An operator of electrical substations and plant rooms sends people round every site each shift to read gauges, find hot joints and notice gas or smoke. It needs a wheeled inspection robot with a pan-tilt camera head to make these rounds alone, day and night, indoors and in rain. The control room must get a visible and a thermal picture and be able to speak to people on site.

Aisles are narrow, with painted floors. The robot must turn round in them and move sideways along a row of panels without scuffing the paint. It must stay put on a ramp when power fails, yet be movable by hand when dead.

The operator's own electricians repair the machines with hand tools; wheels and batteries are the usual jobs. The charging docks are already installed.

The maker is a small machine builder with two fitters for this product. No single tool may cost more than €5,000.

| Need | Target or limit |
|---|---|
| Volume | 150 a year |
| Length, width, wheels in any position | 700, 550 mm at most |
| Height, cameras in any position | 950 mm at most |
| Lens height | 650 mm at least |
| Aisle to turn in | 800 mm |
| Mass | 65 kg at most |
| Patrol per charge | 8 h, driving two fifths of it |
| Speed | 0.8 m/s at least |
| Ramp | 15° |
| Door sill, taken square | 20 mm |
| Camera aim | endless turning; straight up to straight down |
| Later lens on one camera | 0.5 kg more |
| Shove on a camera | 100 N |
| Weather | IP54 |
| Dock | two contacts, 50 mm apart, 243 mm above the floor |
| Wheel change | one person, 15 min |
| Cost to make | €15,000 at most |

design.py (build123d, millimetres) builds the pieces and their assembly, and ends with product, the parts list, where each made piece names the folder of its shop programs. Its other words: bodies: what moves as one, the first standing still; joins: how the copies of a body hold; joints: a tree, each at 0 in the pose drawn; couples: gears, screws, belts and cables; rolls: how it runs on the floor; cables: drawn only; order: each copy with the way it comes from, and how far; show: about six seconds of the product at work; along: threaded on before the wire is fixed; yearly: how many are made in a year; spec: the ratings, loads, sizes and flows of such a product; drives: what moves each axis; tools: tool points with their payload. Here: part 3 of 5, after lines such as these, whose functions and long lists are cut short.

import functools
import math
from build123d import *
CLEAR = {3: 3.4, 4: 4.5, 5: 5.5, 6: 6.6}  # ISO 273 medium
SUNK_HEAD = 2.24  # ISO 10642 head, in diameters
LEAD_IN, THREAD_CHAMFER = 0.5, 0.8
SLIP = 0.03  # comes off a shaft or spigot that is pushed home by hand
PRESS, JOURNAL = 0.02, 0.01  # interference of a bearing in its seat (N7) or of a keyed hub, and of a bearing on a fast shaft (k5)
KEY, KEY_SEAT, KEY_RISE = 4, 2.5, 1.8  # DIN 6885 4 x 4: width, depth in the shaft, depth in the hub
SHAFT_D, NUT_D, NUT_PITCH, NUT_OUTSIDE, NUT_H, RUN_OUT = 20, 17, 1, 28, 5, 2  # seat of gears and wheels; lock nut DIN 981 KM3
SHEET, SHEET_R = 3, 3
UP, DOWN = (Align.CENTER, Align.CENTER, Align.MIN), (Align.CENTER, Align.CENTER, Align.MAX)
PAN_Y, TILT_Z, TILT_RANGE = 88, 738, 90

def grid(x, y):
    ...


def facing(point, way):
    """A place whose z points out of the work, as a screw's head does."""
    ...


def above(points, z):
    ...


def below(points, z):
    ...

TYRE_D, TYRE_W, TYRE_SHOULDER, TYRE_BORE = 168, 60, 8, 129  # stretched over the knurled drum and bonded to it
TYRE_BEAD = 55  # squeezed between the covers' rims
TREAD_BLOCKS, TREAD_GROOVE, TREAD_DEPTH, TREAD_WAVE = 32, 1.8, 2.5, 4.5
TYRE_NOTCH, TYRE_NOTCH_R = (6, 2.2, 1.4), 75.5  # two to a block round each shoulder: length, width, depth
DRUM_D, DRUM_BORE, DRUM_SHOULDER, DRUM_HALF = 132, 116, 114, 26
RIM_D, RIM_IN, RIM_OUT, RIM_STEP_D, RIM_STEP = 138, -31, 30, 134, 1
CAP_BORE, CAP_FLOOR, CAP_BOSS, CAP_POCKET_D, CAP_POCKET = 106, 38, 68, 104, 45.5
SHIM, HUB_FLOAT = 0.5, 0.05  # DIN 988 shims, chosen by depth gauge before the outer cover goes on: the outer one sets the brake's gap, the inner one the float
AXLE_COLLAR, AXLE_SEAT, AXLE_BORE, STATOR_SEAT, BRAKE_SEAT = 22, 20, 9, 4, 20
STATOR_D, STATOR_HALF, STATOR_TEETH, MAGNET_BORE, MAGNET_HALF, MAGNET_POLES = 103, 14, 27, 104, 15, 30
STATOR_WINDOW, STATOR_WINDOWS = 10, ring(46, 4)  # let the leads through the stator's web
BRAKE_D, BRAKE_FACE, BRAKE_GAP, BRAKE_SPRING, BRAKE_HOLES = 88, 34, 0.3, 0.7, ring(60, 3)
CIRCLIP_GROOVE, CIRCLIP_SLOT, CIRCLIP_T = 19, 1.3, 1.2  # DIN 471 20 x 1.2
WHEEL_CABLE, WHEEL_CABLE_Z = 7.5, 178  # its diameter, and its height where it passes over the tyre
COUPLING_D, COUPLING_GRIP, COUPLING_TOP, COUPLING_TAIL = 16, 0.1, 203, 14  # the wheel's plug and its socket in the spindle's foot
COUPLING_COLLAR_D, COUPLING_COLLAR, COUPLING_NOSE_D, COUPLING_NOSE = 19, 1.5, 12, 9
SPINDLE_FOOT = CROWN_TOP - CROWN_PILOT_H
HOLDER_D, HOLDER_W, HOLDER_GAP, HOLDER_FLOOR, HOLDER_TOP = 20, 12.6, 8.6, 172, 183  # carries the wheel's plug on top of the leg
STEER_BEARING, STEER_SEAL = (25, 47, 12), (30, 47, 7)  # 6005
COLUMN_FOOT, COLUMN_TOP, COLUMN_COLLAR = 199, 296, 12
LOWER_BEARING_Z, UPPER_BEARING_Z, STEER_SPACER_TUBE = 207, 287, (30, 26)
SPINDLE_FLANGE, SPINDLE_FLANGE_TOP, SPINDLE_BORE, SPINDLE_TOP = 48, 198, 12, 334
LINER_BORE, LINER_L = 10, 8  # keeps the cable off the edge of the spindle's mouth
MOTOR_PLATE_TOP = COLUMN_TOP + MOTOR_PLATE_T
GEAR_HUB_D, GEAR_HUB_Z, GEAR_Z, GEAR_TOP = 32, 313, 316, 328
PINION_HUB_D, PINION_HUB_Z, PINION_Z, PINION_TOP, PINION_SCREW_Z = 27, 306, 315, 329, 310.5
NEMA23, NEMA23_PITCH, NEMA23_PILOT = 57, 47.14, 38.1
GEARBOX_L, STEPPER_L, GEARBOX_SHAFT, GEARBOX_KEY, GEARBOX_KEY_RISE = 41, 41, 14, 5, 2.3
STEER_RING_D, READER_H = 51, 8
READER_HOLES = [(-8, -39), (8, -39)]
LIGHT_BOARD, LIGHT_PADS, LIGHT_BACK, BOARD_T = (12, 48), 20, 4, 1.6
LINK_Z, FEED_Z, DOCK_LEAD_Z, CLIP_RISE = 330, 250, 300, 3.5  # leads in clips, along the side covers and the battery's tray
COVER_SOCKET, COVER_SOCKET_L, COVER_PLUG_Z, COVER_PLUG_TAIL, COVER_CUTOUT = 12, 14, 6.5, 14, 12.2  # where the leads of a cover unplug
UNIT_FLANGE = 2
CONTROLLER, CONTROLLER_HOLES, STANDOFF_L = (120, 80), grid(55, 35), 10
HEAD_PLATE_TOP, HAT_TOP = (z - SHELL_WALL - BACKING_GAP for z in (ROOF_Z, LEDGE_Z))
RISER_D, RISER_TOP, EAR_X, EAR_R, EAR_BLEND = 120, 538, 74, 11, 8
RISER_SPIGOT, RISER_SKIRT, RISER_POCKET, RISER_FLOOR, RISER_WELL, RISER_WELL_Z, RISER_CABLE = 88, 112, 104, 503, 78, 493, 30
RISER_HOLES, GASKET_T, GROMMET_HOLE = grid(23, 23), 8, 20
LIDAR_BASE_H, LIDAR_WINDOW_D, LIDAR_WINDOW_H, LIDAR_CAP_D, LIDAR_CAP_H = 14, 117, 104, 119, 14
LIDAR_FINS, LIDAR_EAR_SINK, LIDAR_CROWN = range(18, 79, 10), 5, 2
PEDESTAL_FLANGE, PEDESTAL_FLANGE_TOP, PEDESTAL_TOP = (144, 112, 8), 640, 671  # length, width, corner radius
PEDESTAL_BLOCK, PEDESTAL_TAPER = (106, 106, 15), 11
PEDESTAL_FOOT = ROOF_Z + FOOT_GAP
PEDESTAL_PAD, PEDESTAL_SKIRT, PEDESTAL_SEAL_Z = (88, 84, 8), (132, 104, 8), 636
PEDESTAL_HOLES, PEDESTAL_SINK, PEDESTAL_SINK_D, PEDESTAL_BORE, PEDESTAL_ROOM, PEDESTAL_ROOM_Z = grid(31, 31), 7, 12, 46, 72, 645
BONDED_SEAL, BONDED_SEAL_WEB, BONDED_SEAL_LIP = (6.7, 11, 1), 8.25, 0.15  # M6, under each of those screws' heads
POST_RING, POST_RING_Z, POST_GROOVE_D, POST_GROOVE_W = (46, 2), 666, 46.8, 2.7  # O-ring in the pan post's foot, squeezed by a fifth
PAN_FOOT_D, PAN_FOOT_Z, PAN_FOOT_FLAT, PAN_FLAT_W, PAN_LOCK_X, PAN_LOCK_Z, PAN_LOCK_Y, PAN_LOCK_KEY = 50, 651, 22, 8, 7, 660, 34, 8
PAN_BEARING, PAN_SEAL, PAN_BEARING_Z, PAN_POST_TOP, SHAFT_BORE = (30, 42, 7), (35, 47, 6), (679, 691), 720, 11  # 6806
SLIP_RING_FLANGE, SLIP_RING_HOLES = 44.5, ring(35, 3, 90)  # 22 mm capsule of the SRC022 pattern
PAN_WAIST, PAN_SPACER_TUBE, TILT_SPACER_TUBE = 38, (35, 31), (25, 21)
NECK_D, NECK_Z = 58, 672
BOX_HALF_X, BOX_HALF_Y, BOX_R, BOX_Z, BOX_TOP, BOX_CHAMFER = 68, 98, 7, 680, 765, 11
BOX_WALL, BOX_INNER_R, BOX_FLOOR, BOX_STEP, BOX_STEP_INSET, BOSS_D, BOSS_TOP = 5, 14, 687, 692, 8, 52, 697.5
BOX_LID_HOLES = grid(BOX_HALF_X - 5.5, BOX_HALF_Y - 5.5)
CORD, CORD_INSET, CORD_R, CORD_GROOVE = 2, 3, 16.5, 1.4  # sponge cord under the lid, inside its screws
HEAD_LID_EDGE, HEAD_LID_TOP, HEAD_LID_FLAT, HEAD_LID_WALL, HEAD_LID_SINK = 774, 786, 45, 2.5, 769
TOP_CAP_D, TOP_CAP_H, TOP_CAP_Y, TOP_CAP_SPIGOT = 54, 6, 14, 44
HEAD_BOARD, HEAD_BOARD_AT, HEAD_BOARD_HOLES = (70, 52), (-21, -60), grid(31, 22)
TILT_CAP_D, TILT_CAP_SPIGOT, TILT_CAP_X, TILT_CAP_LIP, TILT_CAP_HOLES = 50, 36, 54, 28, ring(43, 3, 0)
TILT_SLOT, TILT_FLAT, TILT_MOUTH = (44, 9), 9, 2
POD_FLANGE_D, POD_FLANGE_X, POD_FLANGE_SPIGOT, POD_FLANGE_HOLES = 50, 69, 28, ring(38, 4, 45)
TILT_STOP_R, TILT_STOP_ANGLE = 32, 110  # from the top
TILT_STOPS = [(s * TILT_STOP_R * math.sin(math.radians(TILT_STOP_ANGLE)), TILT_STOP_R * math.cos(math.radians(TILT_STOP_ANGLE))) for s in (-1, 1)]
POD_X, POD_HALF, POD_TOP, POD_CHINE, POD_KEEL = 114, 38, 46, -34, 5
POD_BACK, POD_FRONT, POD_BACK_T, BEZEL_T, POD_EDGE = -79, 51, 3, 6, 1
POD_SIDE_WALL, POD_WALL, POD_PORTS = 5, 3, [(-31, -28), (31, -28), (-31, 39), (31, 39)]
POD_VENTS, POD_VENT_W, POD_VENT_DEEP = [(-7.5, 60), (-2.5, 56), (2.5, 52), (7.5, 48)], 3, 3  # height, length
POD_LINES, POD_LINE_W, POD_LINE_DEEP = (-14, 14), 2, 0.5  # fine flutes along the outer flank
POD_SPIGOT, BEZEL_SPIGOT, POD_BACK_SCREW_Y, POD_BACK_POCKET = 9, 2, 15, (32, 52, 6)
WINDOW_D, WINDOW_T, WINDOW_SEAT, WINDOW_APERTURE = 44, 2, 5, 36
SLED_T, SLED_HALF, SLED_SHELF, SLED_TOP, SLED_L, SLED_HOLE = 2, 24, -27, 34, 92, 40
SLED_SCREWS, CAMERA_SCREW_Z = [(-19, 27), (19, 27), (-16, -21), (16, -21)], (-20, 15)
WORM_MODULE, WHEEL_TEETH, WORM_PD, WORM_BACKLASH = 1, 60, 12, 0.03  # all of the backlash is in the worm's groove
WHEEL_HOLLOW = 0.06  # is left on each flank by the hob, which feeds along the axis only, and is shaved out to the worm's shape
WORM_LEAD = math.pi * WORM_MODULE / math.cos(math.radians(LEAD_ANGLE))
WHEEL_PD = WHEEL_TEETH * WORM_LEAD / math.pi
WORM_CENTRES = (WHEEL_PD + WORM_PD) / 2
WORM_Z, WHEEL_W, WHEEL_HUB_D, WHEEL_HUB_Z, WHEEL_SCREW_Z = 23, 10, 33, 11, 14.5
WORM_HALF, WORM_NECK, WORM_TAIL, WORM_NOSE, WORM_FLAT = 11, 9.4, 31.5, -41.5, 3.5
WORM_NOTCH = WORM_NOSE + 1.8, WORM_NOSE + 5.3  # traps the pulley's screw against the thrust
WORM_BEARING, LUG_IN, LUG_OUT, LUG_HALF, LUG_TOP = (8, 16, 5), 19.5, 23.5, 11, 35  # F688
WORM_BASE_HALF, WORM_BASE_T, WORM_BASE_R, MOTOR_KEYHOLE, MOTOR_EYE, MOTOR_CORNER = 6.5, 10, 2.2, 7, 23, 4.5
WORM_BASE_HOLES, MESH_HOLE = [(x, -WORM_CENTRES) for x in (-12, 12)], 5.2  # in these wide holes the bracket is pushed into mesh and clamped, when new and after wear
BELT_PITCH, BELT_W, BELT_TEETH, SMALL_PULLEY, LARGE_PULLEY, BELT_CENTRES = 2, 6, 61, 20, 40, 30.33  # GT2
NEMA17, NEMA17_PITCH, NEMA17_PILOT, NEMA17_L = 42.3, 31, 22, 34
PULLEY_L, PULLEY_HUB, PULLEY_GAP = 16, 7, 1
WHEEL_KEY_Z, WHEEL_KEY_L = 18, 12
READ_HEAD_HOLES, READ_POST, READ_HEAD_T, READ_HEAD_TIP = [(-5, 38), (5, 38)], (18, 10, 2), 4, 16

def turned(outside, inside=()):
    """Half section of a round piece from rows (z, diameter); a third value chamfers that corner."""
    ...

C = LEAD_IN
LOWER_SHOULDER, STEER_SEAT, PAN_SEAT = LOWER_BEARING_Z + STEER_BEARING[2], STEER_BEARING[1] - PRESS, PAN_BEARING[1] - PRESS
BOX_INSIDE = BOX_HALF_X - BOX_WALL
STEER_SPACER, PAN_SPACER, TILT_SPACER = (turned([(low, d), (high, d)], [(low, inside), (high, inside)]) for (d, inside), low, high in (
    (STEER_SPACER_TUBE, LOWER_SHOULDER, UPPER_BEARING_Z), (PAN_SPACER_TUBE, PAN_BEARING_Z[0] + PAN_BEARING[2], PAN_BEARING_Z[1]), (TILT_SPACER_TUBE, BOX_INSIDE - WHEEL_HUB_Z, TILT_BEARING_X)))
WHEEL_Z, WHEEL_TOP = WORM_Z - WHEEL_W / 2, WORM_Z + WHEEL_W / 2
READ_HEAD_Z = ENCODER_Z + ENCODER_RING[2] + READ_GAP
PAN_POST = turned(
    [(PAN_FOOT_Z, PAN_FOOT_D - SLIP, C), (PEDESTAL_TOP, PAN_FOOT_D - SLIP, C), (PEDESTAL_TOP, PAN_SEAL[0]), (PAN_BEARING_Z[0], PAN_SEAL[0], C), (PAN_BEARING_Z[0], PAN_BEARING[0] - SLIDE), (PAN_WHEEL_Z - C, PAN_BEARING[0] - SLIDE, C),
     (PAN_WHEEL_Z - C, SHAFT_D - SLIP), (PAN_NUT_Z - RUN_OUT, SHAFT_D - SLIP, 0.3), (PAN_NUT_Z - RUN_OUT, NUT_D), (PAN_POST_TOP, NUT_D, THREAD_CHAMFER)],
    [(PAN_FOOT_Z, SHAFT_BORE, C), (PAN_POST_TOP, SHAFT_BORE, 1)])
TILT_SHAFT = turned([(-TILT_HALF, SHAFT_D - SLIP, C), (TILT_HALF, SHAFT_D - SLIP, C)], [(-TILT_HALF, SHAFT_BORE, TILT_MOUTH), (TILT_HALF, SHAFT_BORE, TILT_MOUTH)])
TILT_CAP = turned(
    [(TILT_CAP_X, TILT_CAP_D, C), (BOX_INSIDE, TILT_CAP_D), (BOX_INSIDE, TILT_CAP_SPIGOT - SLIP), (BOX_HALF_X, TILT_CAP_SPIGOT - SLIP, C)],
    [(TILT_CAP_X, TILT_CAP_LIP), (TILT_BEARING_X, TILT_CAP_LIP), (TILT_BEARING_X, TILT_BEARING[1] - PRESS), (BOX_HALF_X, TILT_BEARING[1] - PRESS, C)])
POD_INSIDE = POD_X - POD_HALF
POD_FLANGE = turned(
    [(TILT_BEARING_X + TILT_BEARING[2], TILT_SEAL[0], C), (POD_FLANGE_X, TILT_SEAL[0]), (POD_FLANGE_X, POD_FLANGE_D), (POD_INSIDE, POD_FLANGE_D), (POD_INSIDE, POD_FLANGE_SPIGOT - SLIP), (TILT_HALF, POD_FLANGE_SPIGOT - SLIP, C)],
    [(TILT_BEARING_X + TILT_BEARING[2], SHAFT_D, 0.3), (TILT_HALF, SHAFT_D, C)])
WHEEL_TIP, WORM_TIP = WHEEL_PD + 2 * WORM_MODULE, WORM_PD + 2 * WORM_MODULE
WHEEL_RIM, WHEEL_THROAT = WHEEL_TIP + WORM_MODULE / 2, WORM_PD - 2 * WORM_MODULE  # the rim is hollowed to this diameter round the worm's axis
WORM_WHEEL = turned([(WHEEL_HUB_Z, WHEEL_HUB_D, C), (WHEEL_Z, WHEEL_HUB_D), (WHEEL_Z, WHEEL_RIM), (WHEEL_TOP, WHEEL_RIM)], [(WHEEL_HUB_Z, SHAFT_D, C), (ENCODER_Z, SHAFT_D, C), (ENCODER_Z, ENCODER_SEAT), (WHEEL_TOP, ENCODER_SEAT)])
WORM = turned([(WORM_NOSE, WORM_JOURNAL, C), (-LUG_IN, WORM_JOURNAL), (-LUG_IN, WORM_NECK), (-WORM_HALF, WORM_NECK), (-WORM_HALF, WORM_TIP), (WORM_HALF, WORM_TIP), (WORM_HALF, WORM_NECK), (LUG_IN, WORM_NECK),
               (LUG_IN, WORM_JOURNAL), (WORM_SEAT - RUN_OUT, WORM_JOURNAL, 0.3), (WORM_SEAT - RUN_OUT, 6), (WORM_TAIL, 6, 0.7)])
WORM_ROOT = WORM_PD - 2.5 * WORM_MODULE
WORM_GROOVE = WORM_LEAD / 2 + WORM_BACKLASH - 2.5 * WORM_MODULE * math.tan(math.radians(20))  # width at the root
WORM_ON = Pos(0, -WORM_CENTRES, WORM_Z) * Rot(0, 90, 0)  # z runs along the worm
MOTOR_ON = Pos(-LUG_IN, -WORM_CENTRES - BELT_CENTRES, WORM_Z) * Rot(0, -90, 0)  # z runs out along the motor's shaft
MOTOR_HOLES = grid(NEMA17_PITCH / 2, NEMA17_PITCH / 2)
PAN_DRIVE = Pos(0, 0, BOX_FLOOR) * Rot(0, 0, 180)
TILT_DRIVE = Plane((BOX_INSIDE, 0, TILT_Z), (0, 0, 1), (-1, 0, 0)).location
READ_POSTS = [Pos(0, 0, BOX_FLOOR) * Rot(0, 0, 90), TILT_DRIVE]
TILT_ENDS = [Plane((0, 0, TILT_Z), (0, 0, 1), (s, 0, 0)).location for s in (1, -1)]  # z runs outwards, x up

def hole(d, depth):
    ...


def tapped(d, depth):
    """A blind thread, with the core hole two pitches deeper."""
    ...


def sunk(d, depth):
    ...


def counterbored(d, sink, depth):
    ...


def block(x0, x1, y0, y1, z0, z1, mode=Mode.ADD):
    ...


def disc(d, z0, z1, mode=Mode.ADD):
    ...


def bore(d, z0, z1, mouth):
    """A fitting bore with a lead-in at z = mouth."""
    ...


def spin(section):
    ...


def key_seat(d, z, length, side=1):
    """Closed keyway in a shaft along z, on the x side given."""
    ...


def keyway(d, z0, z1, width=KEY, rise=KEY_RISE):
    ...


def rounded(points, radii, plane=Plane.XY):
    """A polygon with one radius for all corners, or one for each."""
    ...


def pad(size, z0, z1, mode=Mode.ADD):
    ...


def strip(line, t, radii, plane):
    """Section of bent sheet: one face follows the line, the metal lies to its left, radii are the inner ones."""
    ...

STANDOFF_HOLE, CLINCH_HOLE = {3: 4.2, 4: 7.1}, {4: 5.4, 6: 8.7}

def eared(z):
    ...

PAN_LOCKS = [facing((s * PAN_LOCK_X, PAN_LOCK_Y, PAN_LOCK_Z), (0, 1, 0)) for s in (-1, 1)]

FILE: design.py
def make_pedestal():
    with BuildPart() as pedestal:
        with BuildSketch(Plane.XY.offset(PEDESTAL_FLANGE_TOP)):
            RectangleRounded(*PEDESTAL_BLOCK)
        extrude(amount=PEDESTAL_TOP - PEDESTAL_FLANGE_TOP, taper=PEDESTAL_TAPER)
        pad(PEDESTAL_FLANGE, PEDESTAL_FOOT, PEDESTAL_FLANGE_TOP)
        pad(PEDESTAL_SKIRT, PEDESTAL_FOOT, PEDESTAL_SEAL_Z, Mode.SUBTRACT)
        pad(PEDESTAL_PAD, HEAD_PLATE_TOP, PEDESTAL_SEAL_Z)
        bore(PAN_FOOT_D, PAN_FOOT_Z, PEDESTAL_TOP, PEDESTAL_TOP)
        disc(PEDESTAL_BORE, HEAD_PLATE_TOP, PAN_FOOT_Z, Mode.SUBTRACT)
        disc(PEDESTAL_ROOM, HEAD_PLATE_TOP, PEDESTAL_ROOM_Z, Mode.SUBTRACT)
        with Locations(*above(PEDESTAL_HOLES, PEDESTAL_TOP)):
            hole(PEDESTAL_SINK_D, PEDESTAL_SINK)
            hole(CLEAR[6], PEDESTAL_TOP - HEAD_PLATE_TOP)
        with Locations(*PAN_LOCKS):  # two set screws from the rear lock the post
            hole(6, PAN_LOCK_Y / 2)
            Cylinder(PAN_LOCK_KEY / 2, PAN_LOCK_Y, align=UP, mode=Mode.SUBTRACT)
    return pedestal.part


def make_pedestal_gasket():  # closed-cell foam, squeezed from 8 to 5
    with BuildPart() as gasket:
        pad((PEDESTAL_SKIRT[0] - 2, PEDESTAL_SKIRT[1] - 2, PEDESTAL_SKIRT[2]), 0, GASKET_T)
        pad((PEDESTAL_PAD[0] + 1, PEDESTAL_PAD[1] + 1, PEDESTAL_PAD[2]), 0, GASKET_T, Mode.SUBTRACT)
    return gasket.part

# ================================================================ head
def make_pan_post():
    with BuildPart() as post:
        spin(PAN_POST)
        with BuildSketch(Plane.XY.offset(POST_RING_Z)):
            Circle(PAN_FOOT_D / 2)
            Circle(POST_GROOVE_D / 2, mode=Mode.SUBTRACT)
        extrude(amount=POST_GROOVE_W, mode=Mode.SUBTRACT)
        key_seat(SHAFT_D, BOX_FLOOR + WHEEL_KEY_Z, WHEEL_KEY_L, -1)
        block(-PAN_FOOT_D, PAN_FOOT_D, PAN_FOOT_FLAT, PAN_FOOT_D, PAN_LOCK_Z - PAN_FLAT_W / 2, PAN_LOCK_Z + PAN_FLAT_W / 2, Mode.SUBTRACT)
        with Locations(*below(SLIP_RING_HOLES, PAN_FOOT_Z)):
            tapped(3, 6)
    return post.part


def make_pan_spacer():
    with BuildPart() as spacer:
        spin(PAN_SPACER)
    return spacer.part


def make_tilt_spacer():  # from the wheel's hub to the right bearing's inner ring; it sets the read head's gap
    with BuildPart() as spacer:
        spin(TILT_SPACER)
    return spacer.part


HEAD_BOARD_POSTS = [(HEAD_BOARD_AT[0] + x, HEAD_BOARD_AT[1] + y) for x, y in HEAD_BOARD_HOLES]
OUTSIDE = [BOX_FLOOR - BOX_Z, BOX_WALL]  # what the screws of the pan and the tilt drive pass through
DRIVE_SCREWS = [drive * place for drive, t in zip((PAN_DRIVE, TILT_DRIVE), OUTSIDE) for place in below(WORM_BASE_HOLES, -t)]
READ_POST_SCREWS = [post * place for post, t in zip(READ_POSTS, OUTSIDE) for place in below(READ_HEAD_HOLES, -t)]
TILT_CAP_SCREWS = [end * place for end in TILT_ENDS for place in above([(-x, y) for x, y in TILT_CAP_HOLES], BOX_HALF_X)]
TILT_STOP_SCREWS = [facing((-BOX_HALF_X, y, TILT_Z + z), (-1, 0, 0)) for y, z in TILT_STOPS]


def box_outline(by=0, radius=BOX_R):
    return 2 * (BOX_HALF_X - by), 2 * (BOX_HALF_Y - by), radius


def cord_track(z):
    with BuildSketch(Plane.XY.offset(z)) as track:
        RectangleRounded(*box_outline(CORD_INSET - CORD / 2, CORD_R + CORD / 2))
        RectangleRounded(*box_outline(CORD_INSET + CORD / 2, CORD_R - CORD / 2), mode=Mode.SUBTRACT)
    return track.sketch


def make_head_box():
    with BuildPart() as box:
        block(-BOX_HALF_X, BOX_HALF_X, -BOX_HALF_Y, BOX_HALF_Y, BOX_Z, BOX_TOP)
        chamfer(box.faces().sort_by(Axis.Z)[0].edges(), BOX_CHAMFER)
        pad(box_outline(), BOX_Z, BOX_TOP, Mode.INTERSECT)
        disc(NECK_D, NECK_Z, BOX_Z)
        pad(box_outline(BOX_WALL, BOX_INNER_R), BOX_STEP, BOX_TOP, Mode.SUBTRACT)
        pad(box_outline(BOX_STEP_INSET, BOX_INNER_R), BOX_FLOOR, BOX_STEP, Mode.SUBTRACT)
        extrude(cord_track(BOX_TOP), -CORD_GROOVE, mode=Mode.SUBTRACT)
        disc(BOSS_D, BOX_FLOOR, BOSS_TOP)
        bore(PAN_SEAL[1], NECK_Z, PAN_BEARING_Z[0], NECK_Z)
        disc(PAN_SEAT, NECK_Z, PAN_BEARING_Z[0] + PAN_BEARING[2], Mode.SUBTRACT)
        disc(PAN_WAIST, NECK_Z, BOSS_TOP, Mode.SUBTRACT)
        bore(PAN_SEAT, PAN_BEARING_Z[1], BOSS_TOP, BOSS_TOP)
        with Locations(*TILT_ENDS):
            disc(TILT_CAP_SPIGOT, BOX_INSIDE, BOX_HALF_X, Mode.SUBTRACT)
        with Locations(*DRIVE_SCREWS):
            hole(MESH_HOLE, max(OUTSIDE))
        with Locations(*READ_POST_SCREWS, *TILT_CAP_SCREWS):
            sunk(3, max(OUTSIDE))
        with Locations(*TILT_STOP_SCREWS):
            hole(5, BOX_WALL)
        with Locations(*above(HEAD_BOARD_POSTS, BOX_FLOOR)):
            hole(3, OUTSIDE[0])
        with Locations(*above(BOX_LID_HOLES, BOX_TOP)):
            tapped(3, 8)
    return box.part


def lid_form(wall=0.0, by=0.0, radius=BOX_R):
    ridge = [(-BOX_HALF_Y, BOX_TOP - wall), (BOX_HALF_Y, BOX_TOP - wall), (BOX_HALF_Y, HEAD_LID_EDGE - wall), (HEAD_LID_FLAT, HEAD_LID_TOP - wall), (-HEAD_LID_FLAT, HEAD_LID_TOP - wall), (-BOX_HALF_Y, HEAD_LID_EDGE - wall)]
    with BuildPart() as form:
        extrude(rounded(ridge, [0, 0, 0, 100, 100, 0], Plane.YZ), BOX_HALF_X, both=True)
        pad(box_outline(by, radius), BOX_TOP - wall, HEAD_LID_TOP + 1, Mode.INTERSECT)
    return form.part


def make_head_lid():
    outside, room = lid_form(), lid_form(HEAD_LID_WALL, BOX_WALL, BOX_INNER_R + 6)
    with BuildPart() as lid:
        add(outside)
        fillet(lid.edges().filter_by(lambda e: e.bounding_box().min.Z > HEAD_LID_EDGE - 1 and e.bounding_box().size.X < 2 * BOX_HALF_X - 1), 2.5)
        chamfer(lid.faces().sort_by(Axis.Z)[0].edges(), LEAD_IN)
        add(room, mode=Mode.SUBTRACT)
        with Locations(*above(BOX_LID_HOLES, HEAD_LID_TOP)):
            counterbored(3, HEAD_LID_TOP - HEAD_LID_SINK, HEAD_LID_TOP - BOX_TOP)
        with Locations((0, TOP_CAP_Y, HEAD_LID_TOP)):
            hole(TOP_CAP_SPIGOT + 0.6, HEAD_LID_WALL + 1)
    return lid.part


def make_top_cap():
    with BuildPart() as cap:
        disc(TOP_CAP_D, 0, TOP_CAP_H)
        fillet(cap.faces().sort_by(Axis.Z)[-1].edges(), 2.5)
        disc(TOP_CAP_SPIGOT, -HEAD_LID_WALL, 0)
        disc(TOP_CAP_SPIGOT - 5, -HEAD_LID_WALL, TOP_CAP_H - HEAD_LID_WALL, Mode.SUBTRACT)
    return cap.part


def make_worm_bracket():
    motor_y = -WORM_CENTRES - BELT_CENTRES
    near, far, top = LUG_HALF - WORM_CENTRES, motor_y - NEMA17 / 2, WORM_Z + NEMA17 / 2
    with BuildPart() as bracket:
        block(-LUG_OUT, LUG_OUT, -WORM_CENTRES - WORM_BASE_HALF, -WORM_CENTRES + WORM_BASE_HALF, 0, WORM_BASE_T)
        for s in (-1, 1):
            block(s * LUG_IN, s * LUG_OUT, -WORM_CENTRES - LUG_HALF, near, 0, LUG_TOP)
        fillet(bracket.edges().filter_by(Axis.Z).filter_by(lambda e: abs(e.length - WORM_BASE_T) < 0.01), WORM_BASE_R)
        with BuildSketch(Plane.YZ.offset(-LUG_OUT)):  # the motor's plate; its cut corner clears the box's corner
            Polygon((far, MOTOR_CORNER), (far + 2 * MOTOR_CORNER, 0), (far + NEMA17, 0), (far + NEMA17, top), (far, top), align=None)
        extrude(amount=LUG_OUT - LUG_IN)
        block(-LUG_OUT, -LUG_IN, far, motor_y, WORM_Z - MOTOR_KEYHOLE / 2, WORM_Z + MOTOR_KEYHOLE / 2, Mode.SUBTRACT)  # lets the motor's shaft in
        with Locations(WORM_ON):
            disc(WORM_BEARING[1] - PRESS / 2, -LUG_OUT, LUG_OUT, Mode.SUBTRACT)
        with Locations(MOTOR_ON * Pos(0, 0, LUG_OUT - LUG_IN)):
            hole(MOTOR_EYE, LUG_OUT - LUG_IN)  # play to tension the belt
            with Locations(*MOTOR_HOLES):
                hole(CLEAR[3] + 0.4, LUG_OUT - LUG_IN)
        with Locations(*below(WORM_BASE_HOLES, 0)):
            hole(4, WORM_BASE_T)
    return bracket.part


def make_worm():  # single start, right hand; its thread is hardened, then lapped and polished
    flank, deep = math.tan(math.radians(20)), (WORM_TIP - WORM_ROOT) / 2 + 0.3
    section = [(WORM_ROOT / 2 + r, s * (WORM_GROOVE / 2 + r * flank)) for r, s in ((0, -1), (deep, -1), (deep, 1), (0, 1))]
    groove = Solid.sweep(Plane.XZ * Face(Wire.make_polygon(section)), Edge.make_helix(WORM_LEAD, WORM_LEAD, WORM_PD / 2), is_frenet=True)
    with BuildPart() as worm:
        spin(WORM)
        for turn in range(-4, 4):
            add(Pos(0, 0, turn * WORM_LEAD) * groove, mode=Mode.SUBTRACT)
        block(WORM_FLAT, WORM_TIP, -WORM_TIP, WORM_TIP, *WORM_NOTCH, Mode.SUBTRACT)
    return worm.part


def wheel_gap(z, shaved):
    """Section of a tooth gap on +x, z from the worm's axis: what the hob envelops as it rolls with the wheel, or else a shaving cutter with the worm's own flanks."""
    pitch, flank, screw_rise = WHEEL_PD / 2, math.tan(math.radians(20)), WORM_LEAD / (2 * math.pi)
    deep = math.sqrt((WORM_TIP / 2 + 0.1) ** 2 - z * z) if shaved else WORM_TIP / 2 + WORM_MODULE / 4  # from the worm's axis
    shallow = WORM_CENTRES - WHEEL_RIM / 2 - 0.2

    def point(y, side, rolled=True):
        r, height = math.hypot(y, z * shaved), WORM_CENTRES - y
        skew, skew_slope = (math.atan2(z, y), z / r ** 2) if shaved else (2 * z / WORM_PD, 0)
        along = side * (WORM_LEAD / 4 + (WORM_PD / 2 - r) * flank - WHEEL_HOLLOW * (not shaved)) + screw_rise * skew
        contact = rolled * (pitch - height) / (side * flank * y / r + screw_rise * skew_slope)
        return Vector(height, contact, WORM_Z + z).rotate(Axis.Z, math.degrees((along - contact) / pitch))

    left, right = ([point(deep, side, False), *(point(y, side) for y in (deep, (deep + shallow) / 2, shallow))] for side in (-1, 1))
    return Wire([Edge.make_line(left[0], right[0]), Edge.make_line(*right[:2]), Edge.make_three_point_arc(*right[1:]), Edge.make_line(right[3], left[3]),
                 Edge.make_three_point_arc(*left[:0:-1]), Edge.make_line(left[1], left[0])])


def make_worm_wheel():  # rim and flanks are hollowed round the worm, so that the two meet along lines; the mesh is set and packed with grease
    hobbed, hollow = (Solid.make_loft([wheel_gap(half * k / 2, shaved) for k in range(-2, 3)]) for half, shaved in ((WHEEL_W / 2 + 0.1, False), (WHEEL_W / 3, True)))
    gap = hobbed + hollow
    with BuildPart() as wheel:
        spin(WORM_WHEEL)
        with Locations((0, 0, WORM_Z)):
            Torus(WORM_CENTRES, WHEEL_THROAT / 2, mode=Mode.SUBTRACT)
        keyway(SHAFT_D, WHEEL_HUB_Z, WHEEL_TOP)
        with Locations(facing((WHEEL_HUB_D / 2, 0, WHEEL_SCREW_Z), (1, 0, 0))):
            hole(3, WHEEL_HUB_D / 2)
        with PolarLocations(0, WHEEL_TEETH, 180 / WHEEL_TEETH):
            add(gap, mode=Mode.SUBTRACT)
    return wheel.part


def make_read_head_post():  # its milled length sets the read head's gap
    with BuildPart() as post:
        with Locations((0, READ_HEAD_HOLES[0][1])):
            pad(READ_POST, 0, READ_HEAD_Z)
        with Locations(*below(READ_HEAD_HOLES, 0), *above(READ_HEAD_HOLES, READ_HEAD_Z)):
            tapped(3, 8)
    return post.part


def make_tilt_shaft():
    with BuildPart() as shaft:
        spin(TILT_SHAFT)
        key_seat(SHAFT_D, BOX_INSIDE - WHEEL_KEY_Z, WHEEL_KEY_L)
        for s in (-1, 1):
            block(-TILT_FLAT, -SHAFT_D, -SHAFT_D, SHAFT_D, s * POD_FLANGE_X, s * POD_INSIDE, Mode.SUBTRACT)
        with BuildSketch(Plane((0, 0, 0), (0, 0, 1), (1, 0, 0))):  # the camera cables enter here
            SlotOverall(*TILT_SLOT)
        extrude(amount=SHAFT_D, mode=Mode.SUBTRACT)
    return shaft.part


def make_tilt_bearing_cap():
    with BuildPart() as cap:
        spin(TILT_CAP)
        with Locations(*above([(-x, y) for x, y in TILT_CAP_HOLES], BOX_INSIDE)):
            hole(3, BOX_INSIDE - TILT_CAP_X)
    return cap.part


POD_FLANGE_SCREW = facing((-POD_FLANGE_D / 2, 0, (POD_FLANGE_X + POD_INSIDE) / 2), (-1, 0, 0))


def make_pod_flange():
    with BuildPart() as flange:
        spin(POD_FLANGE)
        with Locations(*below(POD_FLANGE_HOLES, POD_FLANGE_X)):
            sunk(4, POD_INSIDE - POD_FLANGE_X)
        with Locations(POD_FLANGE_SCREW):
            hole(5, POD_FLANGE_D / 2)
    return flange.part


# ================================================================ pods
POD_OUTLINE = [(POD_KEEL, -POD_TOP), (POD_HALF, POD_CHINE), (POD_HALF, POD_TOP), (-POD_HALF, POD_TOP), (-POD_HALF, POD_CHINE), (-POD_KEEL, -POD_TOP)]
POD_RADII = [20, 8, 10, 10, 8, 20]
POD_ROOM_HALF = [(4, POD_WALL - POD_TOP), (26, -35), (26, -23), (POD_HALF - POD_SIDE_WALL, -21), (POD_HALF - POD_SIDE_WALL, 33), (26, 35), (25, POD_TOP - POD_WALL)]
POD_ROOM = POD_ROOM_HALF + [(-x, y) for x, y in POD_ROOM_HALF[::-1]]
POD_ROOM_R = 2.2
PLUG_X, PLUG_TOP = POD_HALF - POD_SIDE_WALL - 0.3, POD_TOP - POD_WALL - 0.3  # play for the extrusion's tolerance
POD_PLUG_HALF = [(20, -34), (20, -18), (PLUG_X, -18), (PLUG_X, 30), (20, 30), (20, PLUG_TOP)]
POD_PLUG = POD_PLUG_HALF + [(-x, y) for x, y in POD_PLUG_HALF[::-1]]


def pod_back_screws(side):
    return [facing((side * POD_HALF, s * POD_BACK_SCREW_Y, POD_BACK + POD_SPIGOT / 2 + 1), (side, 0, 0)) for s in (-1, 1)]


def pod(side):
    """An extruded sleeve; side is the x on which the head box lies."""
    wall = Plane((side * POD_HALF, 0, 0), (0, 1, 0), (side, 0, 0)).location
    with BuildPart() as sleeve:
        extrude(rounded(POD_OUTLINE, POD_RADII, Plane.XY.offset(POD_BACK)), POD_FRONT - POD_BACK, dir=(0, 0, 1))
        extrude(rounded(POD_ROOM, POD_ROOM_R, Plane.XY.offset(POD_BACK)), POD_FRONT - POD_BACK, dir=(0, 0, 1), mode=Mode.SUBTRACT)
        with BuildSketch(Plane((-side * POD_HALF, 0, POD_BACK), (0, 0, 1), (-side, 0, 0))):  # cooling grooves
            for y, length in POD_VENTS:
                with Locations((0, side * y)):
                    SlotOverall(2 * length, POD_VENT_W)
        extrude(amount=-POD_VENT_DEEP, mode=Mode.SUBTRACT)
        for y in POD_LINES:
            block(-side * POD_HALF, side * (POD_LINE_DEEP - POD_HALF), y - POD_LINE_W / 2, y + POD_LINE_W / 2, POD_BACK, POD_FRONT, Mode.SUBTRACT)
        with Locations(wall):
            bore(POD_FLANGE_SPIGOT, -POD_SIDE_WALL, 0, 0)
            with Locations(*POD_FLANGE_HOLES):
                hole(4, POD_SIDE_WALL)
        with Locations(*pod_back_screws(side)):
            sunk(3, POD_SIDE_WALL)
        with Locations(*above(POD_PORTS, POD_FRONT)):
            tapped(3, 8)
        if side < 0:  # carries the tilt stop
            with Locations(wall * Pos(TILT_STOP_R, 0)):
                hole(5, POD_SIDE_WALL + 4)
    return sleeve.part


def make_right_pod():
    return pod(1)


def make_left_pod():
    return pod(-1)


def make_pod_back():
    with BuildPart() as back:
        extrude(rounded(POD_OUTLINE, POD_RADII, Plane.XY.offset(POD_BACK)), POD_BACK_T, dir=(0, 0, -1))
        chamfer(back.faces().sort_by(Axis.Z)[0].edges(), POD_EDGE)
        extrude(rounded(POD_PLUG, 3.5, Plane.XY.offset(POD_BACK)), POD_SPIGOT, dir=(0, 0, 1))
        pad(POD_BACK_POCKET, POD_BACK, POD_BACK + POD_SPIGOT, Mode.SUBTRACT)
        with Locations(*[place * Pos(0, 0, -POD_SIDE_WALL) for side in (-1, 1) for place in pod_back_screws(side)]):
            tapped(3, 7)
    return back.part


def make_pod_bezel():
    inner = POD_FRONT - BEZEL_SPIGOT
    with BuildPart() as bezel:
        extrude(rounded(POD_OUTLINE, POD_RADII, Plane.XY.offset(POD_FRONT)), BEZEL_T, dir=(0, 0, 1))
        chamfer(bezel.faces().sort_by(Axis.Z)[-1].edges(), POD_EDGE)
        extrude(rounded(POD_PLUG, 3.5, Plane.XY.offset(inner)), BEZEL_SPIGOT, dir=(0, 0, 1))
        disc(WINDOW_D + 2, inner, inner + WINDOW_SEAT, Mode.SUBTRACT)
        disc(WINDOW_APERTURE, inner, POD_FRONT + BEZEL_T, Mode.SUBTRACT)
        with Locations(*above(POD_PORTS, POD_FRONT + BEZEL_T)):
            sunk(3, BEZEL_T)
        with Locations(*below(SLED_SCREWS, inner)):
            tapped(3, 5)
    return bezel.part


SLED_FRONT = POD_FRONT - BEZEL_SPIGOT
CAMERA_SCREWS = [facing((0, SLED_SHELF - SLED_T, z), (0, -1, 0)) for z in CAMERA_SCREW_Z]


def make_camera_sled():
    line = [(SLED_SHELF - SLED_T, SLED_FRONT - SLED_L), (SLED_SHELF - SLED_T, SLED_FRONT), (SLED_TOP, SLED_FRONT)]
    with BuildPart() as sled:
        extrude(strip(line[::-1], SLED_T, SLED_T, Plane.YZ), SLED_HALF, both=True)
        with Locations((0, 0, SLED_FRONT)):
            hole(SLED_HOLE, SLED_T)
            with Locations(*SLED_SCREWS):
                hole(CLEAR[3], SLED_T)
        with Locations(*CAMERA_SCREWS):
            hole(CLEAR[3], SLED_T)
    return sled.part


# ================================================================ circuit boards
def bare_board(size, holes=()):
    with BuildPart() as board:
        Box(*size, BOARD_T, align=UP)
        for point in above(holes, BOARD_T):
            with Locations(point):
                hole(3.2, BOARD_T)
    return board.part


def make_controller_board():
    return bare_board(CONTROLLER, CONTROLLER_HOLES)


def make_head_board():
    return bare_board(HEAD_BOARD, HEAD_BOARD_HOLES)


def make_light_board():
    return bare_board(LIGHT_BOARD)


# ================================================================ standard parts
KEY_AF = {3: 2.5, 4: 3, 5: 4, 6: 5}
CAP_HEAD, BUTTON_HEAD = {3: 5.5, 4: 7, 5: 8.5, 6: 10}, {3: 5.7, 4: 7.6, 5: 9.5, 6: 10.5}


def hexagon(af, z0, z1, mode=Mode.ADD):
    with BuildSketch(Plane.XY.offset(z0)) as outline:
        RegularPolygon(af / 2, 6, major_radius=False)
    extrude(outline.sketch, z1 - z0, mode=mode)


@functools.cache
def screw(name):
    """ISO 4762 cap, ISO 7380 button, ISO 10642 countersunk or ISO 4026 set screw."""
    kind, size = name.split()
    d, length = (int(v) for v in size[1:].split("x"))
    head = {"ISO4762": [(d / 2, 0), (CAP_HEAD[d] / 2, 0), (CAP_HEAD[d] / 2, d - 0.3), (CAP_HEAD[d] / 2 - 0.3, d)],
            "ISO7380": [(d / 2, 0), (BUTTON_HEAD[d] / 2, 0), (BUTTON_HEAD[d] / 2, 0.1 * d), (0.75 * d, 0.38 * d), (0.45 * d, 0.55 * d)],
            "ISO10642": [(d / 2, (1 - SUNK_HEAD) * d / 2), (SUNK_HEAD * d / 2, 0)], "ISO4026": [(d / 2, 0)]}[kind]
    top, af = head[-1][1], {"ISO4762": KEY_AF[d], "ISO4026": d / 2}.get(kind, KEY_AF.get(d - 1, 2))
    with BuildPart() as part:
        spin([(0, -length), (0.4 * d, -length), (d / 2, 0.1 * d - length), *head, (0, top)])
        hexagon(af, top - 0.4 * d, top, Mode.SUBTRACT)
    return part.part


def sleeve(inside, outside, z0, z1):
    with BuildPart() as part:
        disc(outside, z0, z1)
        if inside:
            disc(inside, z0, z1, Mode.SUBTRACT)
    return part.part


def shim_ring(d, outside):  # DIN 988; the hole runs a little over the shaft
    return sleeve(d + 0.06, outside, 0, SHIM)


def nut(d, af, height):
    with BuildPart() as part:
        spin([(d / 2, 0), (af / 2, 0), (0.6 * af, 0.06 * af), (0.6 * af, height - 0.06 * af), (af / 2, height), (d / 2, height)] if height > 0.13 * af else [(d / 2, 0), (af, 0), (af, height), (d / 2, height)])
        hexagon(af, 0, height, Mode.INTERSECT)
    return part.part


def clinch_nut(d, body, height):
    with BuildPart() as part:
        disc(body, 0, height)
        disc(CLINCH_HOLE[d], -0.9, 0)
        disc(d, -1, height, Mode.SUBTRACT)
    return part.part


def parallel_key(length, size=KEY):
    """Lies in its seat in a shaft of 20 along z, on the +x side."""
    with BuildPart() as key:
        with BuildSketch(Plane((SHAFT_D / 2 - KEY_SEAT, 0, 0), (0, 0, 1), (1, 0, 0))):
            SlotOverall(length, size)
        extrude(amount=size)
    return key.part


def inner_ring(size):
    d, outside, width = size
    shoulder_d = d + 0.3 * (outside - d)
    with BuildPart() as part:
        spin(turned([(0, shoulder_d), (width, shoulder_d)], [(0, d, 0.3), (width, d, 0.3)]))
    return part.part


def outer_ring(size, flange=0):
    """With its balls and seals."""
    d, outside, width = size
    near, far = (d + 0.3 * (outside - d)) / 2 + 0.05, (d + 0.7 * (outside - d)) / 2
    with BuildPart() as part:
        spin([(near, 0.3), (far, 0.3), (far, 0), (outside / 2 - 0.3, 0), (outside / 2, 0.3), (outside / 2, width - 0.3), (outside / 2 - 0.3, width), (far, width), (far, width - 0.3), (near, width - 0.3)])
        if flange:
            spin([(far, width - flange), (outside / 2 + flange, width - flange), (outside / 2 + flange, width), (far, width)])
    return part.part


def lip_seal(size):
    """Air side on z = 0."""
    d, outside, width = size
    r, h = d / 2, (outside - d) / 2
    with BuildPart() as seal:
        spin([(r + a * h, b * width) for a, b in [(0.25, 0), (1, 0), (1, 1), (0.75, 1), (0.72, 0.28), (0.42, 0.28), (0.42, 0.9), (0.22, 0.9), (0, 0.72), (0, 0.66), (0.22, 0.28)]])
    return seal.part


def o_ring(inside, cord):
    with BuildPart() as seal:
        Torus((inside + cord) / 2, cord / 2)
    return seal.part


def make_bonded_seal_lip():  # stands out of its steel ring until the screw is tight
    r, web, t, lip = BONDED_SEAL[0] / 2, BONDED_SEAL_WEB / 2 - 0.01, BONDED_SEAL[2], BONDED_SEAL_LIP
    half = [(r, 0.3 * t), (r + (web - r) / 4, -lip), (r + (web - r) / 2, -lip), (web, 0)]
    with BuildPart() as seal:
        spin(half + [(x, t - z) for x, z in half[::-1]])
    return seal.part


# ================================================================ bought units
def make_tyre():
    r, half = TYRE_D / 2, TYRE_W / 2
    wave = [(x, TREAD_WAVE / 2 * y) for x, y in [(-34, 0), (-27, 1), (-20, 1), (-14, -1), (-7, -1), (-1, 1), (7, 1), (13, -1), (20, -1), (26, 1), (34, 1)]]
    link = math.pi * TYRE_D / TREAD_BLOCKS
    with BuildSketch(Plane((r + 1, 0, 0), (0, 0, 1), (1, 0, 0))) as groove:
        Polygon(*[(x, y - TREAD_GROOVE / 2) for x, y in wave], *[(x, y + TREAD_GROOVE / 2) for x, y in wave[::-1]], align=None)
        with Locations((-10.5, link / 2 - 3), (16.5, link / 2 - 3)):
            Rectangle(TREAD_GROOVE, link - 3)
    cutter = extrude(groove.sketch, -TREAD_DEPTH - 1.5)
    bead = RIM_D / 2 + 0.3
    section = [(TYRE_BORE / 2, -DRUM_HALF), (DRUM_D / 2, -TYRE_BEAD / 2), (bead, -TYRE_BEAD / 2), (bead, -half), (r - 1, -half), (r, -half / 3), (r, half / 3), (r - 1, half), (bead, half),
               (bead, TYRE_BEAD / 2), (DRUM_D / 2, TYRE_BEAD / 2), (TYRE_BORE / 2, DRUM_HALF)]
    with BuildPart() as tyre:
        revolve(rounded(section, [0, 0, 0, 0, TYRE_SHOULDER, 0, 0, TYRE_SHOULDER, 0, 0, 0, 0], Plane.XZ), Axis.Z)
        with PolarLocations(0, TREAD_BLOCKS):
            add(cutter, mode=Mode.SUBTRACT)
        with Locations((0, 0, -half), (0, 0, half)), PolarLocations(TYRE_NOTCH_R, 2 * TREAD_BLOCKS, 90 / TREAD_BLOCKS):
            Box(*TYRE_NOTCH[:2], 2 * TYRE_NOTCH[2], mode=Mode.SUBTRACT)
    return tyre.part


def make_hub_stator():
    r = STATOR_D / 2
    with BuildPart() as stator:
        with BuildSketch(Plane.XY.offset(-STATOR_HALF)):
            Circle(r)
            with PolarLocations(0, STATOR_TEETH, 180 / STATOR_TEETH):
                Polygon((36, -2.2), (r - 3, -3.6), (r - 2, -1), (r + 1, -1), (r + 1, 1), (r - 2, 1), (r - 3, 3.6), (36, 2.2), align=None, mode=Mode.SUBTRACT)
            Circle(30, mode=Mode.SUBTRACT)
        extrude(amount=2 * STATOR_HALF)
        disc(60, STATOR_SEAT, STATOR_SEAT + 5)
        with Locations(*above(STATOR_WINDOWS, STATOR_SEAT + 5)):
            hole(STATOR_WINDOW, 5)
        disc(32, STATOR_SEAT, BRAKE_SEAT)
        disc(AXLE_SEAT - PRESS, STATOR_SEAT, BRAKE_SEAT, Mode.SUBTRACT)
        keyway(AXLE_SEAT, STATOR_SEAT, BRAKE_SEAT)
    return stator.part


def make_hub_winding():  # a coil round each tooth, and the phase wires that link them
    with BuildPart() as winding:
        with PolarLocations(42.5, STATOR_TEETH):
            Box(10, 8, 2 * STATOR_HALF + 9)
            Box(10, 4.2, 2 * STATOR_HALF, mode=Mode.SUBTRACT)
        spin([(33, -STATOR_HALF - 3), (39, -STATOR_HALF - 3), (39, -STATOR_HALF), (33, -STATOR_HALF)])
    return winding.part


def make_hub_magnets():
    with BuildPart() as rotor:
        with BuildSketch(Plane.XY.offset(-MAGNET_HALF)):
            Circle(DRUM_BORE / 2 - 0.02)
            Circle(MAGNET_BORE / 2, mode=Mode.SUBTRACT)
            with PolarLocations(MAGNET_BORE / 2, MAGNET_POLES):
                Rectangle(5, 1.2, mode=Mode.SUBTRACT)
        extrude(amount=2 * MAGNET_HALF)
    return rotor.part


def make_brake_field():  # keyed, between the stator's hub and a circlip
    seat = (AXLE_SEAT + SLIP) / 2
    with BuildPart() as field:
        spin([(seat, BRAKE_SEAT), (BRAKE_D / 2, BRAKE_SEAT), (BRAKE_D / 2, BRAKE_FACE), (28, BRAKE_FACE), (28, BRAKE_SEAT + 4), (15, BRAKE_SEAT + 4), (15, BRAKE_FACE), (seat, BRAKE_FACE)])
        keyway(AXLE_SEAT, BRAKE_SEAT, BRAKE_FACE)
    return field.part


def make_brake_armature():  # a plate on a leaf spring that three screws hold
    face, back, inside = BRAKE_FACE + BRAKE_GAP, CAP_FLOOR - BRAKE_SPRING, 26
    with BuildPart() as armature:
        spin([(inside, face), (BRAKE_D / 2, face), (BRAKE_D / 2, back), (CAP_BOSS / 2, back), (CAP_BOSS / 2, CAP_FLOOR), (inside, CAP_FLOOR)])
        with Locations(*below(BRAKE_HOLES, face)):
            counterbored(3, back - face, CAP_FLOOR - face)
    return armature.part


def make_circlip():  # DIN 471 20 x 1.2
    floor = CIRCLIP_GROOVE / 2
    with BuildPart() as clip:
        with BuildSketch():
            with Locations((0, 0.5)):
                Circle(floor + 2.1)
            Rectangle(11.6, floor + 4, align=(Align.CENTER, Align.MAX))
            Circle(floor + 4, mode=Mode.INTERSECT)
            Circle(floor, mode=Mode.SUBTRACT)
            Rectangle(3.6, 2 * floor, align=(Align.CENTER, Align.MAX), mode=Mode.SUBTRACT)
            with Locations((-3.8, -10.9), (3.8, -10.9)):
                Circle(1, mode=Mode.SUBTRACT)
        extrude(amount=CIRCLIP_T)
    return clip.part

def make_wheel_socket():  # moulded on the spindle's cable; pushed home, it seals the bore
    floor = SPINDLE_FOOT + COUPLING_NOSE + 0.5
    with BuildPart() as socket:
        disc(COUPLING_D + COUPLING_GRIP, SPINDLE_FOOT, COUPLING_TOP)
        disc(COUPLING_COLLAR_D, SPINDLE_FOOT, SPINDLE_FOOT + COUPLING_COLLAR)
        bore(COUPLING_NOSE_D, SPINDLE_FOOT, floor, SPINDLE_FOOT)
        block(0, 7, -1, 1, SPINDLE_FOOT, floor, Mode.SUBTRACT)
    return socket.part


def make_wheel_plug():  # keyed, without a latch, moulded on the wheel's cable at a right angle
    tip = SPINDLE_FOOT + COUPLING_NOSE
    with BuildPart() as plug:
        spin(turned([(HOLDER_FLOOR, COUPLING_D), (SPINDLE_FOOT - C, COUPLING_D, C), (SPINDLE_FOOT - C, COUPLING_NOSE_D), (tip, COUPLING_NOSE_D, 1)]))
        block(0, 6.8, -0.9, 0.9, HOLDER_FLOOR, tip - 2)
        with Locations(facing((0, 0, WHEEL_CABLE_Z), (-1, 0, 0))):
            disc(WHEEL_CABLE + 1, 0, COUPLING_TAIL)
    return plug.part


def make_cover_socket():
    with BuildPart() as socket:
        disc(COVER_SOCKET + 4, 0, 2)
        disc(COVER_SOCKET, -COVER_SOCKET_L, 0)
        bore(8, -6, 2, 2)
        block(0, 5, -0.8, 0.8, -6, 2, Mode.SUBTRACT)
    return socket.part


def make_cover_plug():  # keyed; its lead leaves along x
    with BuildPart() as plug:
        spin(turned([(-5.5, 8, C), (2, 8), (2, COVER_SOCKET + 2), (11, COVER_SOCKET + 2, 1)]))
        block(0, 4.8, -0.7, 0.7, -4, 2)
        with Locations(facing((0, 0, COVER_PLUG_Z), (1, 0, 0))):
            disc(7.5, 0, COVER_PLUG_TAIL)
    return plug.part


def make_cable_clip():  # the lead runs along y
    with BuildPart() as clip:
        pad((14, 12, 2), 0, 0.8)
        with Locations(facing((0, 0, CLIP_RISE), (0, 1, 0))):
            disc(6.9, -4, 4)
            disc(5, -4, 4, Mode.SUBTRACT)
        block(-1, 1, -4, 4, CLIP_RISE, 2 * CLIP_RISE, Mode.SUBTRACT)
    return clip.part


def make_spindle_liner():
    with BuildPart() as liner:
        disc(SPINDLE_BORE + PRESS, SPINDLE_TOP + 1 - LINER_L, SPINDLE_TOP)
        disc(SPINDLE_BORE + 3, SPINDLE_TOP, SPINDLE_TOP + 1)
        bore(LINER_BORE, SPINDLE_TOP + 1 - LINER_L, SPINDLE_TOP + 1, SPINDLE_TOP + 1)
    return liner.part


def make_lock_nut():  # DIN 981 KM3
    with BuildPart() as part:
        spin(turned([(0, NUT_OUTSIDE, 1), (NUT_H, NUT_OUTSIDE, C)], [(0, NUT_D), (NUT_H, NUT_D)]))
        with PolarLocations(NUT_OUTSIDE / 2, 4):
            Box(4, 4, 3 * NUT_H, mode=Mode.SUBTRACT)
    return part.part


def make_lid_cord():  # squeezed by 30%
    with BuildPart() as cord:
        extrude(cord_track(BOX_TOP - CORD_GROOVE), CORD)
    return cord.part


def motor_body(side, corner, z0, z1):
    with BuildSketch(Plane.XY.offset(z0)) as outline:
        Rectangle(side, side)
        chamfer(outline.vertices(), corner)
    extrude(outline.sketch, z1 - z0)


STEPPER_SOCKET, HEAD_MOTOR_SOCKET = facing((NEMA23 / 2 + 3, 0, -60), (1, 0, 0)), facing((NEMA17 / 2 + 3, 0, -29), (1, 0, 0))


def make_steering_motor():  # NEMA 23 with its planetary gearbox
    with BuildPart() as motor:
        motor_body(NEMA23, 3, -12, 0)
        disc(NEMA23 - 1, -GEARBOX_L, -12)
        motor_body(NEMA23, 5, -GEARBOX_L - STEPPER_L, -GEARBOX_L + 6)
        with Locations(STEPPER_SOCKET):
            Box(12, 12, 3, align=DOWN)
        disc(NEMA23_PILOT - SLIP, 0, 3)
        disc(GEARBOX_SHAFT + 0.1, -12, 3, Mode.SUBTRACT)
        with Locations(*grid(NEMA23_PITCH / 2, NEMA23_PITCH / 2)):
            hole(5, 10)
    return motor.part


def make_steering_motor_shaft():  # with its key
    with BuildPart() as shaft:
        spin(turned([(-11.9, GEARBOX_SHAFT), (PINION_TOP - COLUMN_TOP + 1, GEARBOX_SHAFT, C)]))
        block(0, GEARBOX_SHAFT / 2 + 2, -GEARBOX_KEY / 2, GEARBOX_KEY / 2, 8, 29)
    return shaft.part


def make_steering_encoder_ring():
    with BuildPart() as part:
        bottom = UPPER_BEARING_Z + STEER_BEARING[2]
        spin(turned([(bottom, 31), (MOTOR_PLATE_TOP + 1, 31), (MOTOR_PLATE_TOP + 1, STEER_RING_D), (GEAR_HUB_Z, STEER_RING_D)], [(bottom, STEER_BEARING[0]), (GEAR_HUB_Z, STEER_BEARING[0])]))
    return part.part


def make_steering_encoder_reader():
    with BuildPart() as reader:
        block(-13, 13, -STEER_RING_D / 2 - 0.5, -44, 0, READER_H)
        with Locations(*above(READER_HOLES, READER_H)):
            counterbored(3, 3, READER_H)
    return reader.part


def make_head_motor():  # NEMA 17
    with BuildPart() as motor:
        motor_body(NEMA17, 4.5, -8, 0)
        motor_body(NEMA17, 6, 9 - NEMA17_L, -8)
        motor_body(NEMA17, 4.5, -NEMA17_L, 9 - NEMA17_L)
        with Locations(HEAD_MOTOR_SOCKET):
            Box(8, 8, 3, align=DOWN)
        disc(NEMA17_PILOT, 0, 2)
        disc(5.2, -7, 2, Mode.SUBTRACT)
        with Locations(*MOTOR_HOLES):
            hole(3, 4.5)
    return motor.part


def make_head_motor_shaft():
    with BuildPart() as shaft:
        spin(turned([(-6.8, 5), (24, 5, 0.3)]))
        block(2, 5, -3, 3, 9, 24, Mode.SUBTRACT)
    return shaft.part


def pulley(count, d, hub):
    """GT2, with a nose at z = 0 that bears on an inner ring, teeth next, hub last."""
    tip, teeth_top = count * BELT_PITCH / math.pi - 0.51, PULLEY_GAP + PULLEY_L - PULLEY_HUB
    with BuildPart() as part:
        with BuildSketch(Plane.XY.offset(PULLEY_GAP + 1)):
            Circle(tip / 2)
            with PolarLocations(tip / 2, count):
                Rectangle(1.5, 1.2, mode=Mode.SUBTRACT)
        extrude(amount=BELT_W + 1)
        disc(d + 2, 0, PULLEY_GAP)
        disc(tip + 3.8, PULLEY_GAP, PULLEY_GAP + 1)
        disc(tip + 3.8, teeth_top - 1, teeth_top)
        disc(hub, teeth_top, teeth_top + PULLEY_HUB)
        disc(d, 0, teeth_top + PULLEY_HUB, Mode.SUBTRACT)
        with Locations(facing((hub / 2, 0, PULLEY_SCREW_Z), (1, 0, 0))):
            hole(3, hub / 2)
    return part.part


PULLEY_SCREW_Z = PULLEY_GAP + PULLEY_L - PULLEY_HUB / 2


def make_belt():  # drawn to the land between its teeth
    large, small = (count * BELT_PITCH / (2 * math.pi) for count in (LARGE_PULLEY, SMALL_PULLEY))
    lean = math.asin((large - small) / BELT_CENTRES)
    with BuildPart() as belt:
        for out, mode in ((0.6, Mode.ADD), (-0.25, Mode.SUBTRACT)):
            a, b = ((x + (r + out) * math.sin(lean), (r + out) * math.cos(lean)) for x, r in ((0, large), (BELT_CENTRES, small)))
            with BuildSketch(Plane.XY.offset(-BELT_W / 2)):
                with BuildLine():
                    Line(a, b)
                    ThreePointArc(b, (BELT_CENTRES + small + out, 0), (b[0], -b[1]))
                    Line((b[0], -b[1]), (a[0], -a[1]))
                    ThreePointArc((a[0], -a[1]), (-large - out, 0), a)
                make_face()
            extrude(amount=BELT_W, dir=(0, 0, 1), mode=mode)
    return belt.part


def make_read_head():
    with BuildPart() as head:
        block(-READ_POST[0] / 2, READ_POST[0] / 2, READ_HEAD_TIP, READ_HEAD_HOLES[0][1] + READ_POST[1] / 2, READ_HEAD_Z, READ_HEAD_Z + READ_HEAD_T)
        with Locations(*above(READ_HEAD_HOLES, READ_HEAD_Z + READ_HEAD_T)):
            hole(3.2, READ_HEAD_T)
    return head.part


def make_slip_ring():  # 22 mm capsule
    with BuildPart() as capsule:
        disc(SLIP_RING_FLANGE, -2.5, 0)
        disc(22, -40, -2.5)
        disc(8, 0, 9)
        with Locations(*SLIP_RING_HOLES):
            hole(CLEAR[3], 2.5)
    return capsule.part


def make_board_spacer():  # hexagon, M3 male and female
    with BuildPart() as spacer:
        hexagon(5.5, 0, STANDOFF_L)
        disc(3, -6, 0)
        disc(3, STANDOFF_L - 6, STANDOFF_L, Mode.SUBTRACT)
    return spacer.part


ZOOM_SOCKET, THERMAL_SOCKET = (facing((0, 0, z), (0, 0, -1)) for z in (SLED_FRONT - SLED_L - 3, -29))


def camera_foot():
    block(-SLED_HALF, SLED_HALF, SLED_SHELF, SLED_SHELF + 6, SLED_FRONT - SLED_L, 25)


def make_zoom_camera():
    with BuildPart() as camera:
        camera_foot()
        block(-SLED_HALF + 1, SLED_HALF - 1, SLED_SHELF + 6, 27, SLED_FRONT - SLED_L, 25)
        with Locations(ZOOM_SOCKET):
            Box(8, 8, 3, align=DOWN)
        spin([(0, 25), (21, 25), (21, 44), (18, 44), (18, 48), (15, 48), (14, 46), (0, 47)])
        with Locations(*[place * Pos(0, 0, -SLED_T) for place in CAMERA_SCREWS]):
            hole(3, 5.5)
    return camera.part


def make_thermal_camera():
    with BuildPart() as camera:
        camera_foot()
        block(-19, 19, SLED_SHELF + 6, 19, -8, 12)
        for z in (-14, -20, -26):  # its stack of boards
            block(-18, 18, SLED_SHELF + 6, 18, z, z + BOARD_T)
        with Locations(THERMAL_SOCKET):
            Box(8, 8, 3, align=DOWN)
        spin([(0, 12), (15, 12), (15, 28), (19, 30), (19, 48), (16, 48), (15, 45), (0, 47)])
        with Locations(*[place * Pos(0, 0, -SLED_T) for place in CAMERA_SCREWS]):
            hole(3, 5.5)
    return camera.part


def make_lidar_base():
    with BuildPart() as base:
        extrude(eared(0), LIDAR_BASE_H)
        for angle in LIDAR_FINS:
            with Locations(Rot(0, 0, angle - 2), Rot(0, 0, angle + 178)):
                block(-2, 2, -RISER_D, 5 - RISER_D / 2, 1, LIDAR_BASE_H - 3, Mode.SUBTRACT)
        with Locations((-EAR_X, 0, LIDAR_BASE_H), (EAR_X, 0, LIDAR_BASE_H)):
            counterbored(6, LIDAR_EAR_SINK, LIDAR_BASE_H)
        disc(RISER_POCKET - 1, -2, 0)
        disc(14, -12, -2)
        disc(20.1, 4, LIDAR_BASE_H, Mode.SUBTRACT)
    return base.part


def make_lidar_cap():
    with BuildPart() as cap:
        spin(turned([(0, LIDAR_CAP_D), (LIDAR_CAP_H - LIDAR_CROWN / 2, LIDAR_CAP_D, 0.8)], [(0, 0), (LIDAR_CAP_H + LIDAR_CROWN / 2, 0)]))  # its shallow cone sheds rain
    return cap.part


def make_lidar_rotor():  # lens frame and laser boards
    with BuildPart() as rotor:
        disc(20, 4.1, LIDAR_BASE_H + 4)
        disc(100, LIDAR_BASE_H + 4, LIDAR_BASE_H + 12)
        block(-34, 34, -34, 20, LIDAR_BASE_H + 12, LIDAR_BASE_H + 90)
        with Locations(*[facing((x, -34, LIDAR_BASE_H + 52), (0, -1, 0)) for x in (-17, 17)]):
            disc(30, 0, 6)
    return rotor.part


def make_grommet():
    flange, bore_d = GROMMET_HOLE + 5, GROMMET_HOLE - 5
    with BuildPart() as grommet:
        disc(flange, 0, 2)
        disc(flange, -SHEET - 2, -SHEET)
        fillet(grommet.edges(), 0.8)
        disc(GROMMET_HOLE, -SHEET, 0)
        disc(bore_d, -SHEET - 2, 2, Mode.SUBTRACT)
        fillet(grommet.edges().filter_by(GeomType.CIRCLE).filter_by(lambda e: abs(e.radius - bore_d / 2) < 0.01), 0.4)
    return grommet.part


SOCKET_H = 6


def sockets(size, count):
    return [((k - (count - 1) / 2) * (size[0] - 16) / max(count - 1, 1), 9 - size[1] / 2, size[2] + SOCKET_H) for k in range(count)]


def cased(size, count, fins=True):
    """A unit in its case on two screw flanges, with keyed sockets along its top."""
    length, width, height, pitch = size
    with BuildPart() as unit:
        pad((length, width, 3), 0, height)
        block(-pitch / 2 - 5, pitch / 2 + 5, -width / 3, width / 3, 0, UNIT_FLANGE)
        for y in range(26, width - 4, 8) if fins else ():
            block(-length / 2, length / 2, y - width / 2 - 2, y - width / 2 + 2, height - 4, height, Mode.SUBTRACT)
        with Locations(*sockets(size, count)):
            Box(10, 11, SOCKET_H, align=DOWN)
            block(-3.5, 3.5, -4, 3, -0.8, 0, Mode.SUBTRACT)
        with Locations((-pitch / 2, 0, UNIT_FLANGE), (pitch / 2, 0, UNIT_FLANGE)):
            hole(CLEAR[3], UNIT_FLANGE)
    return unit.part
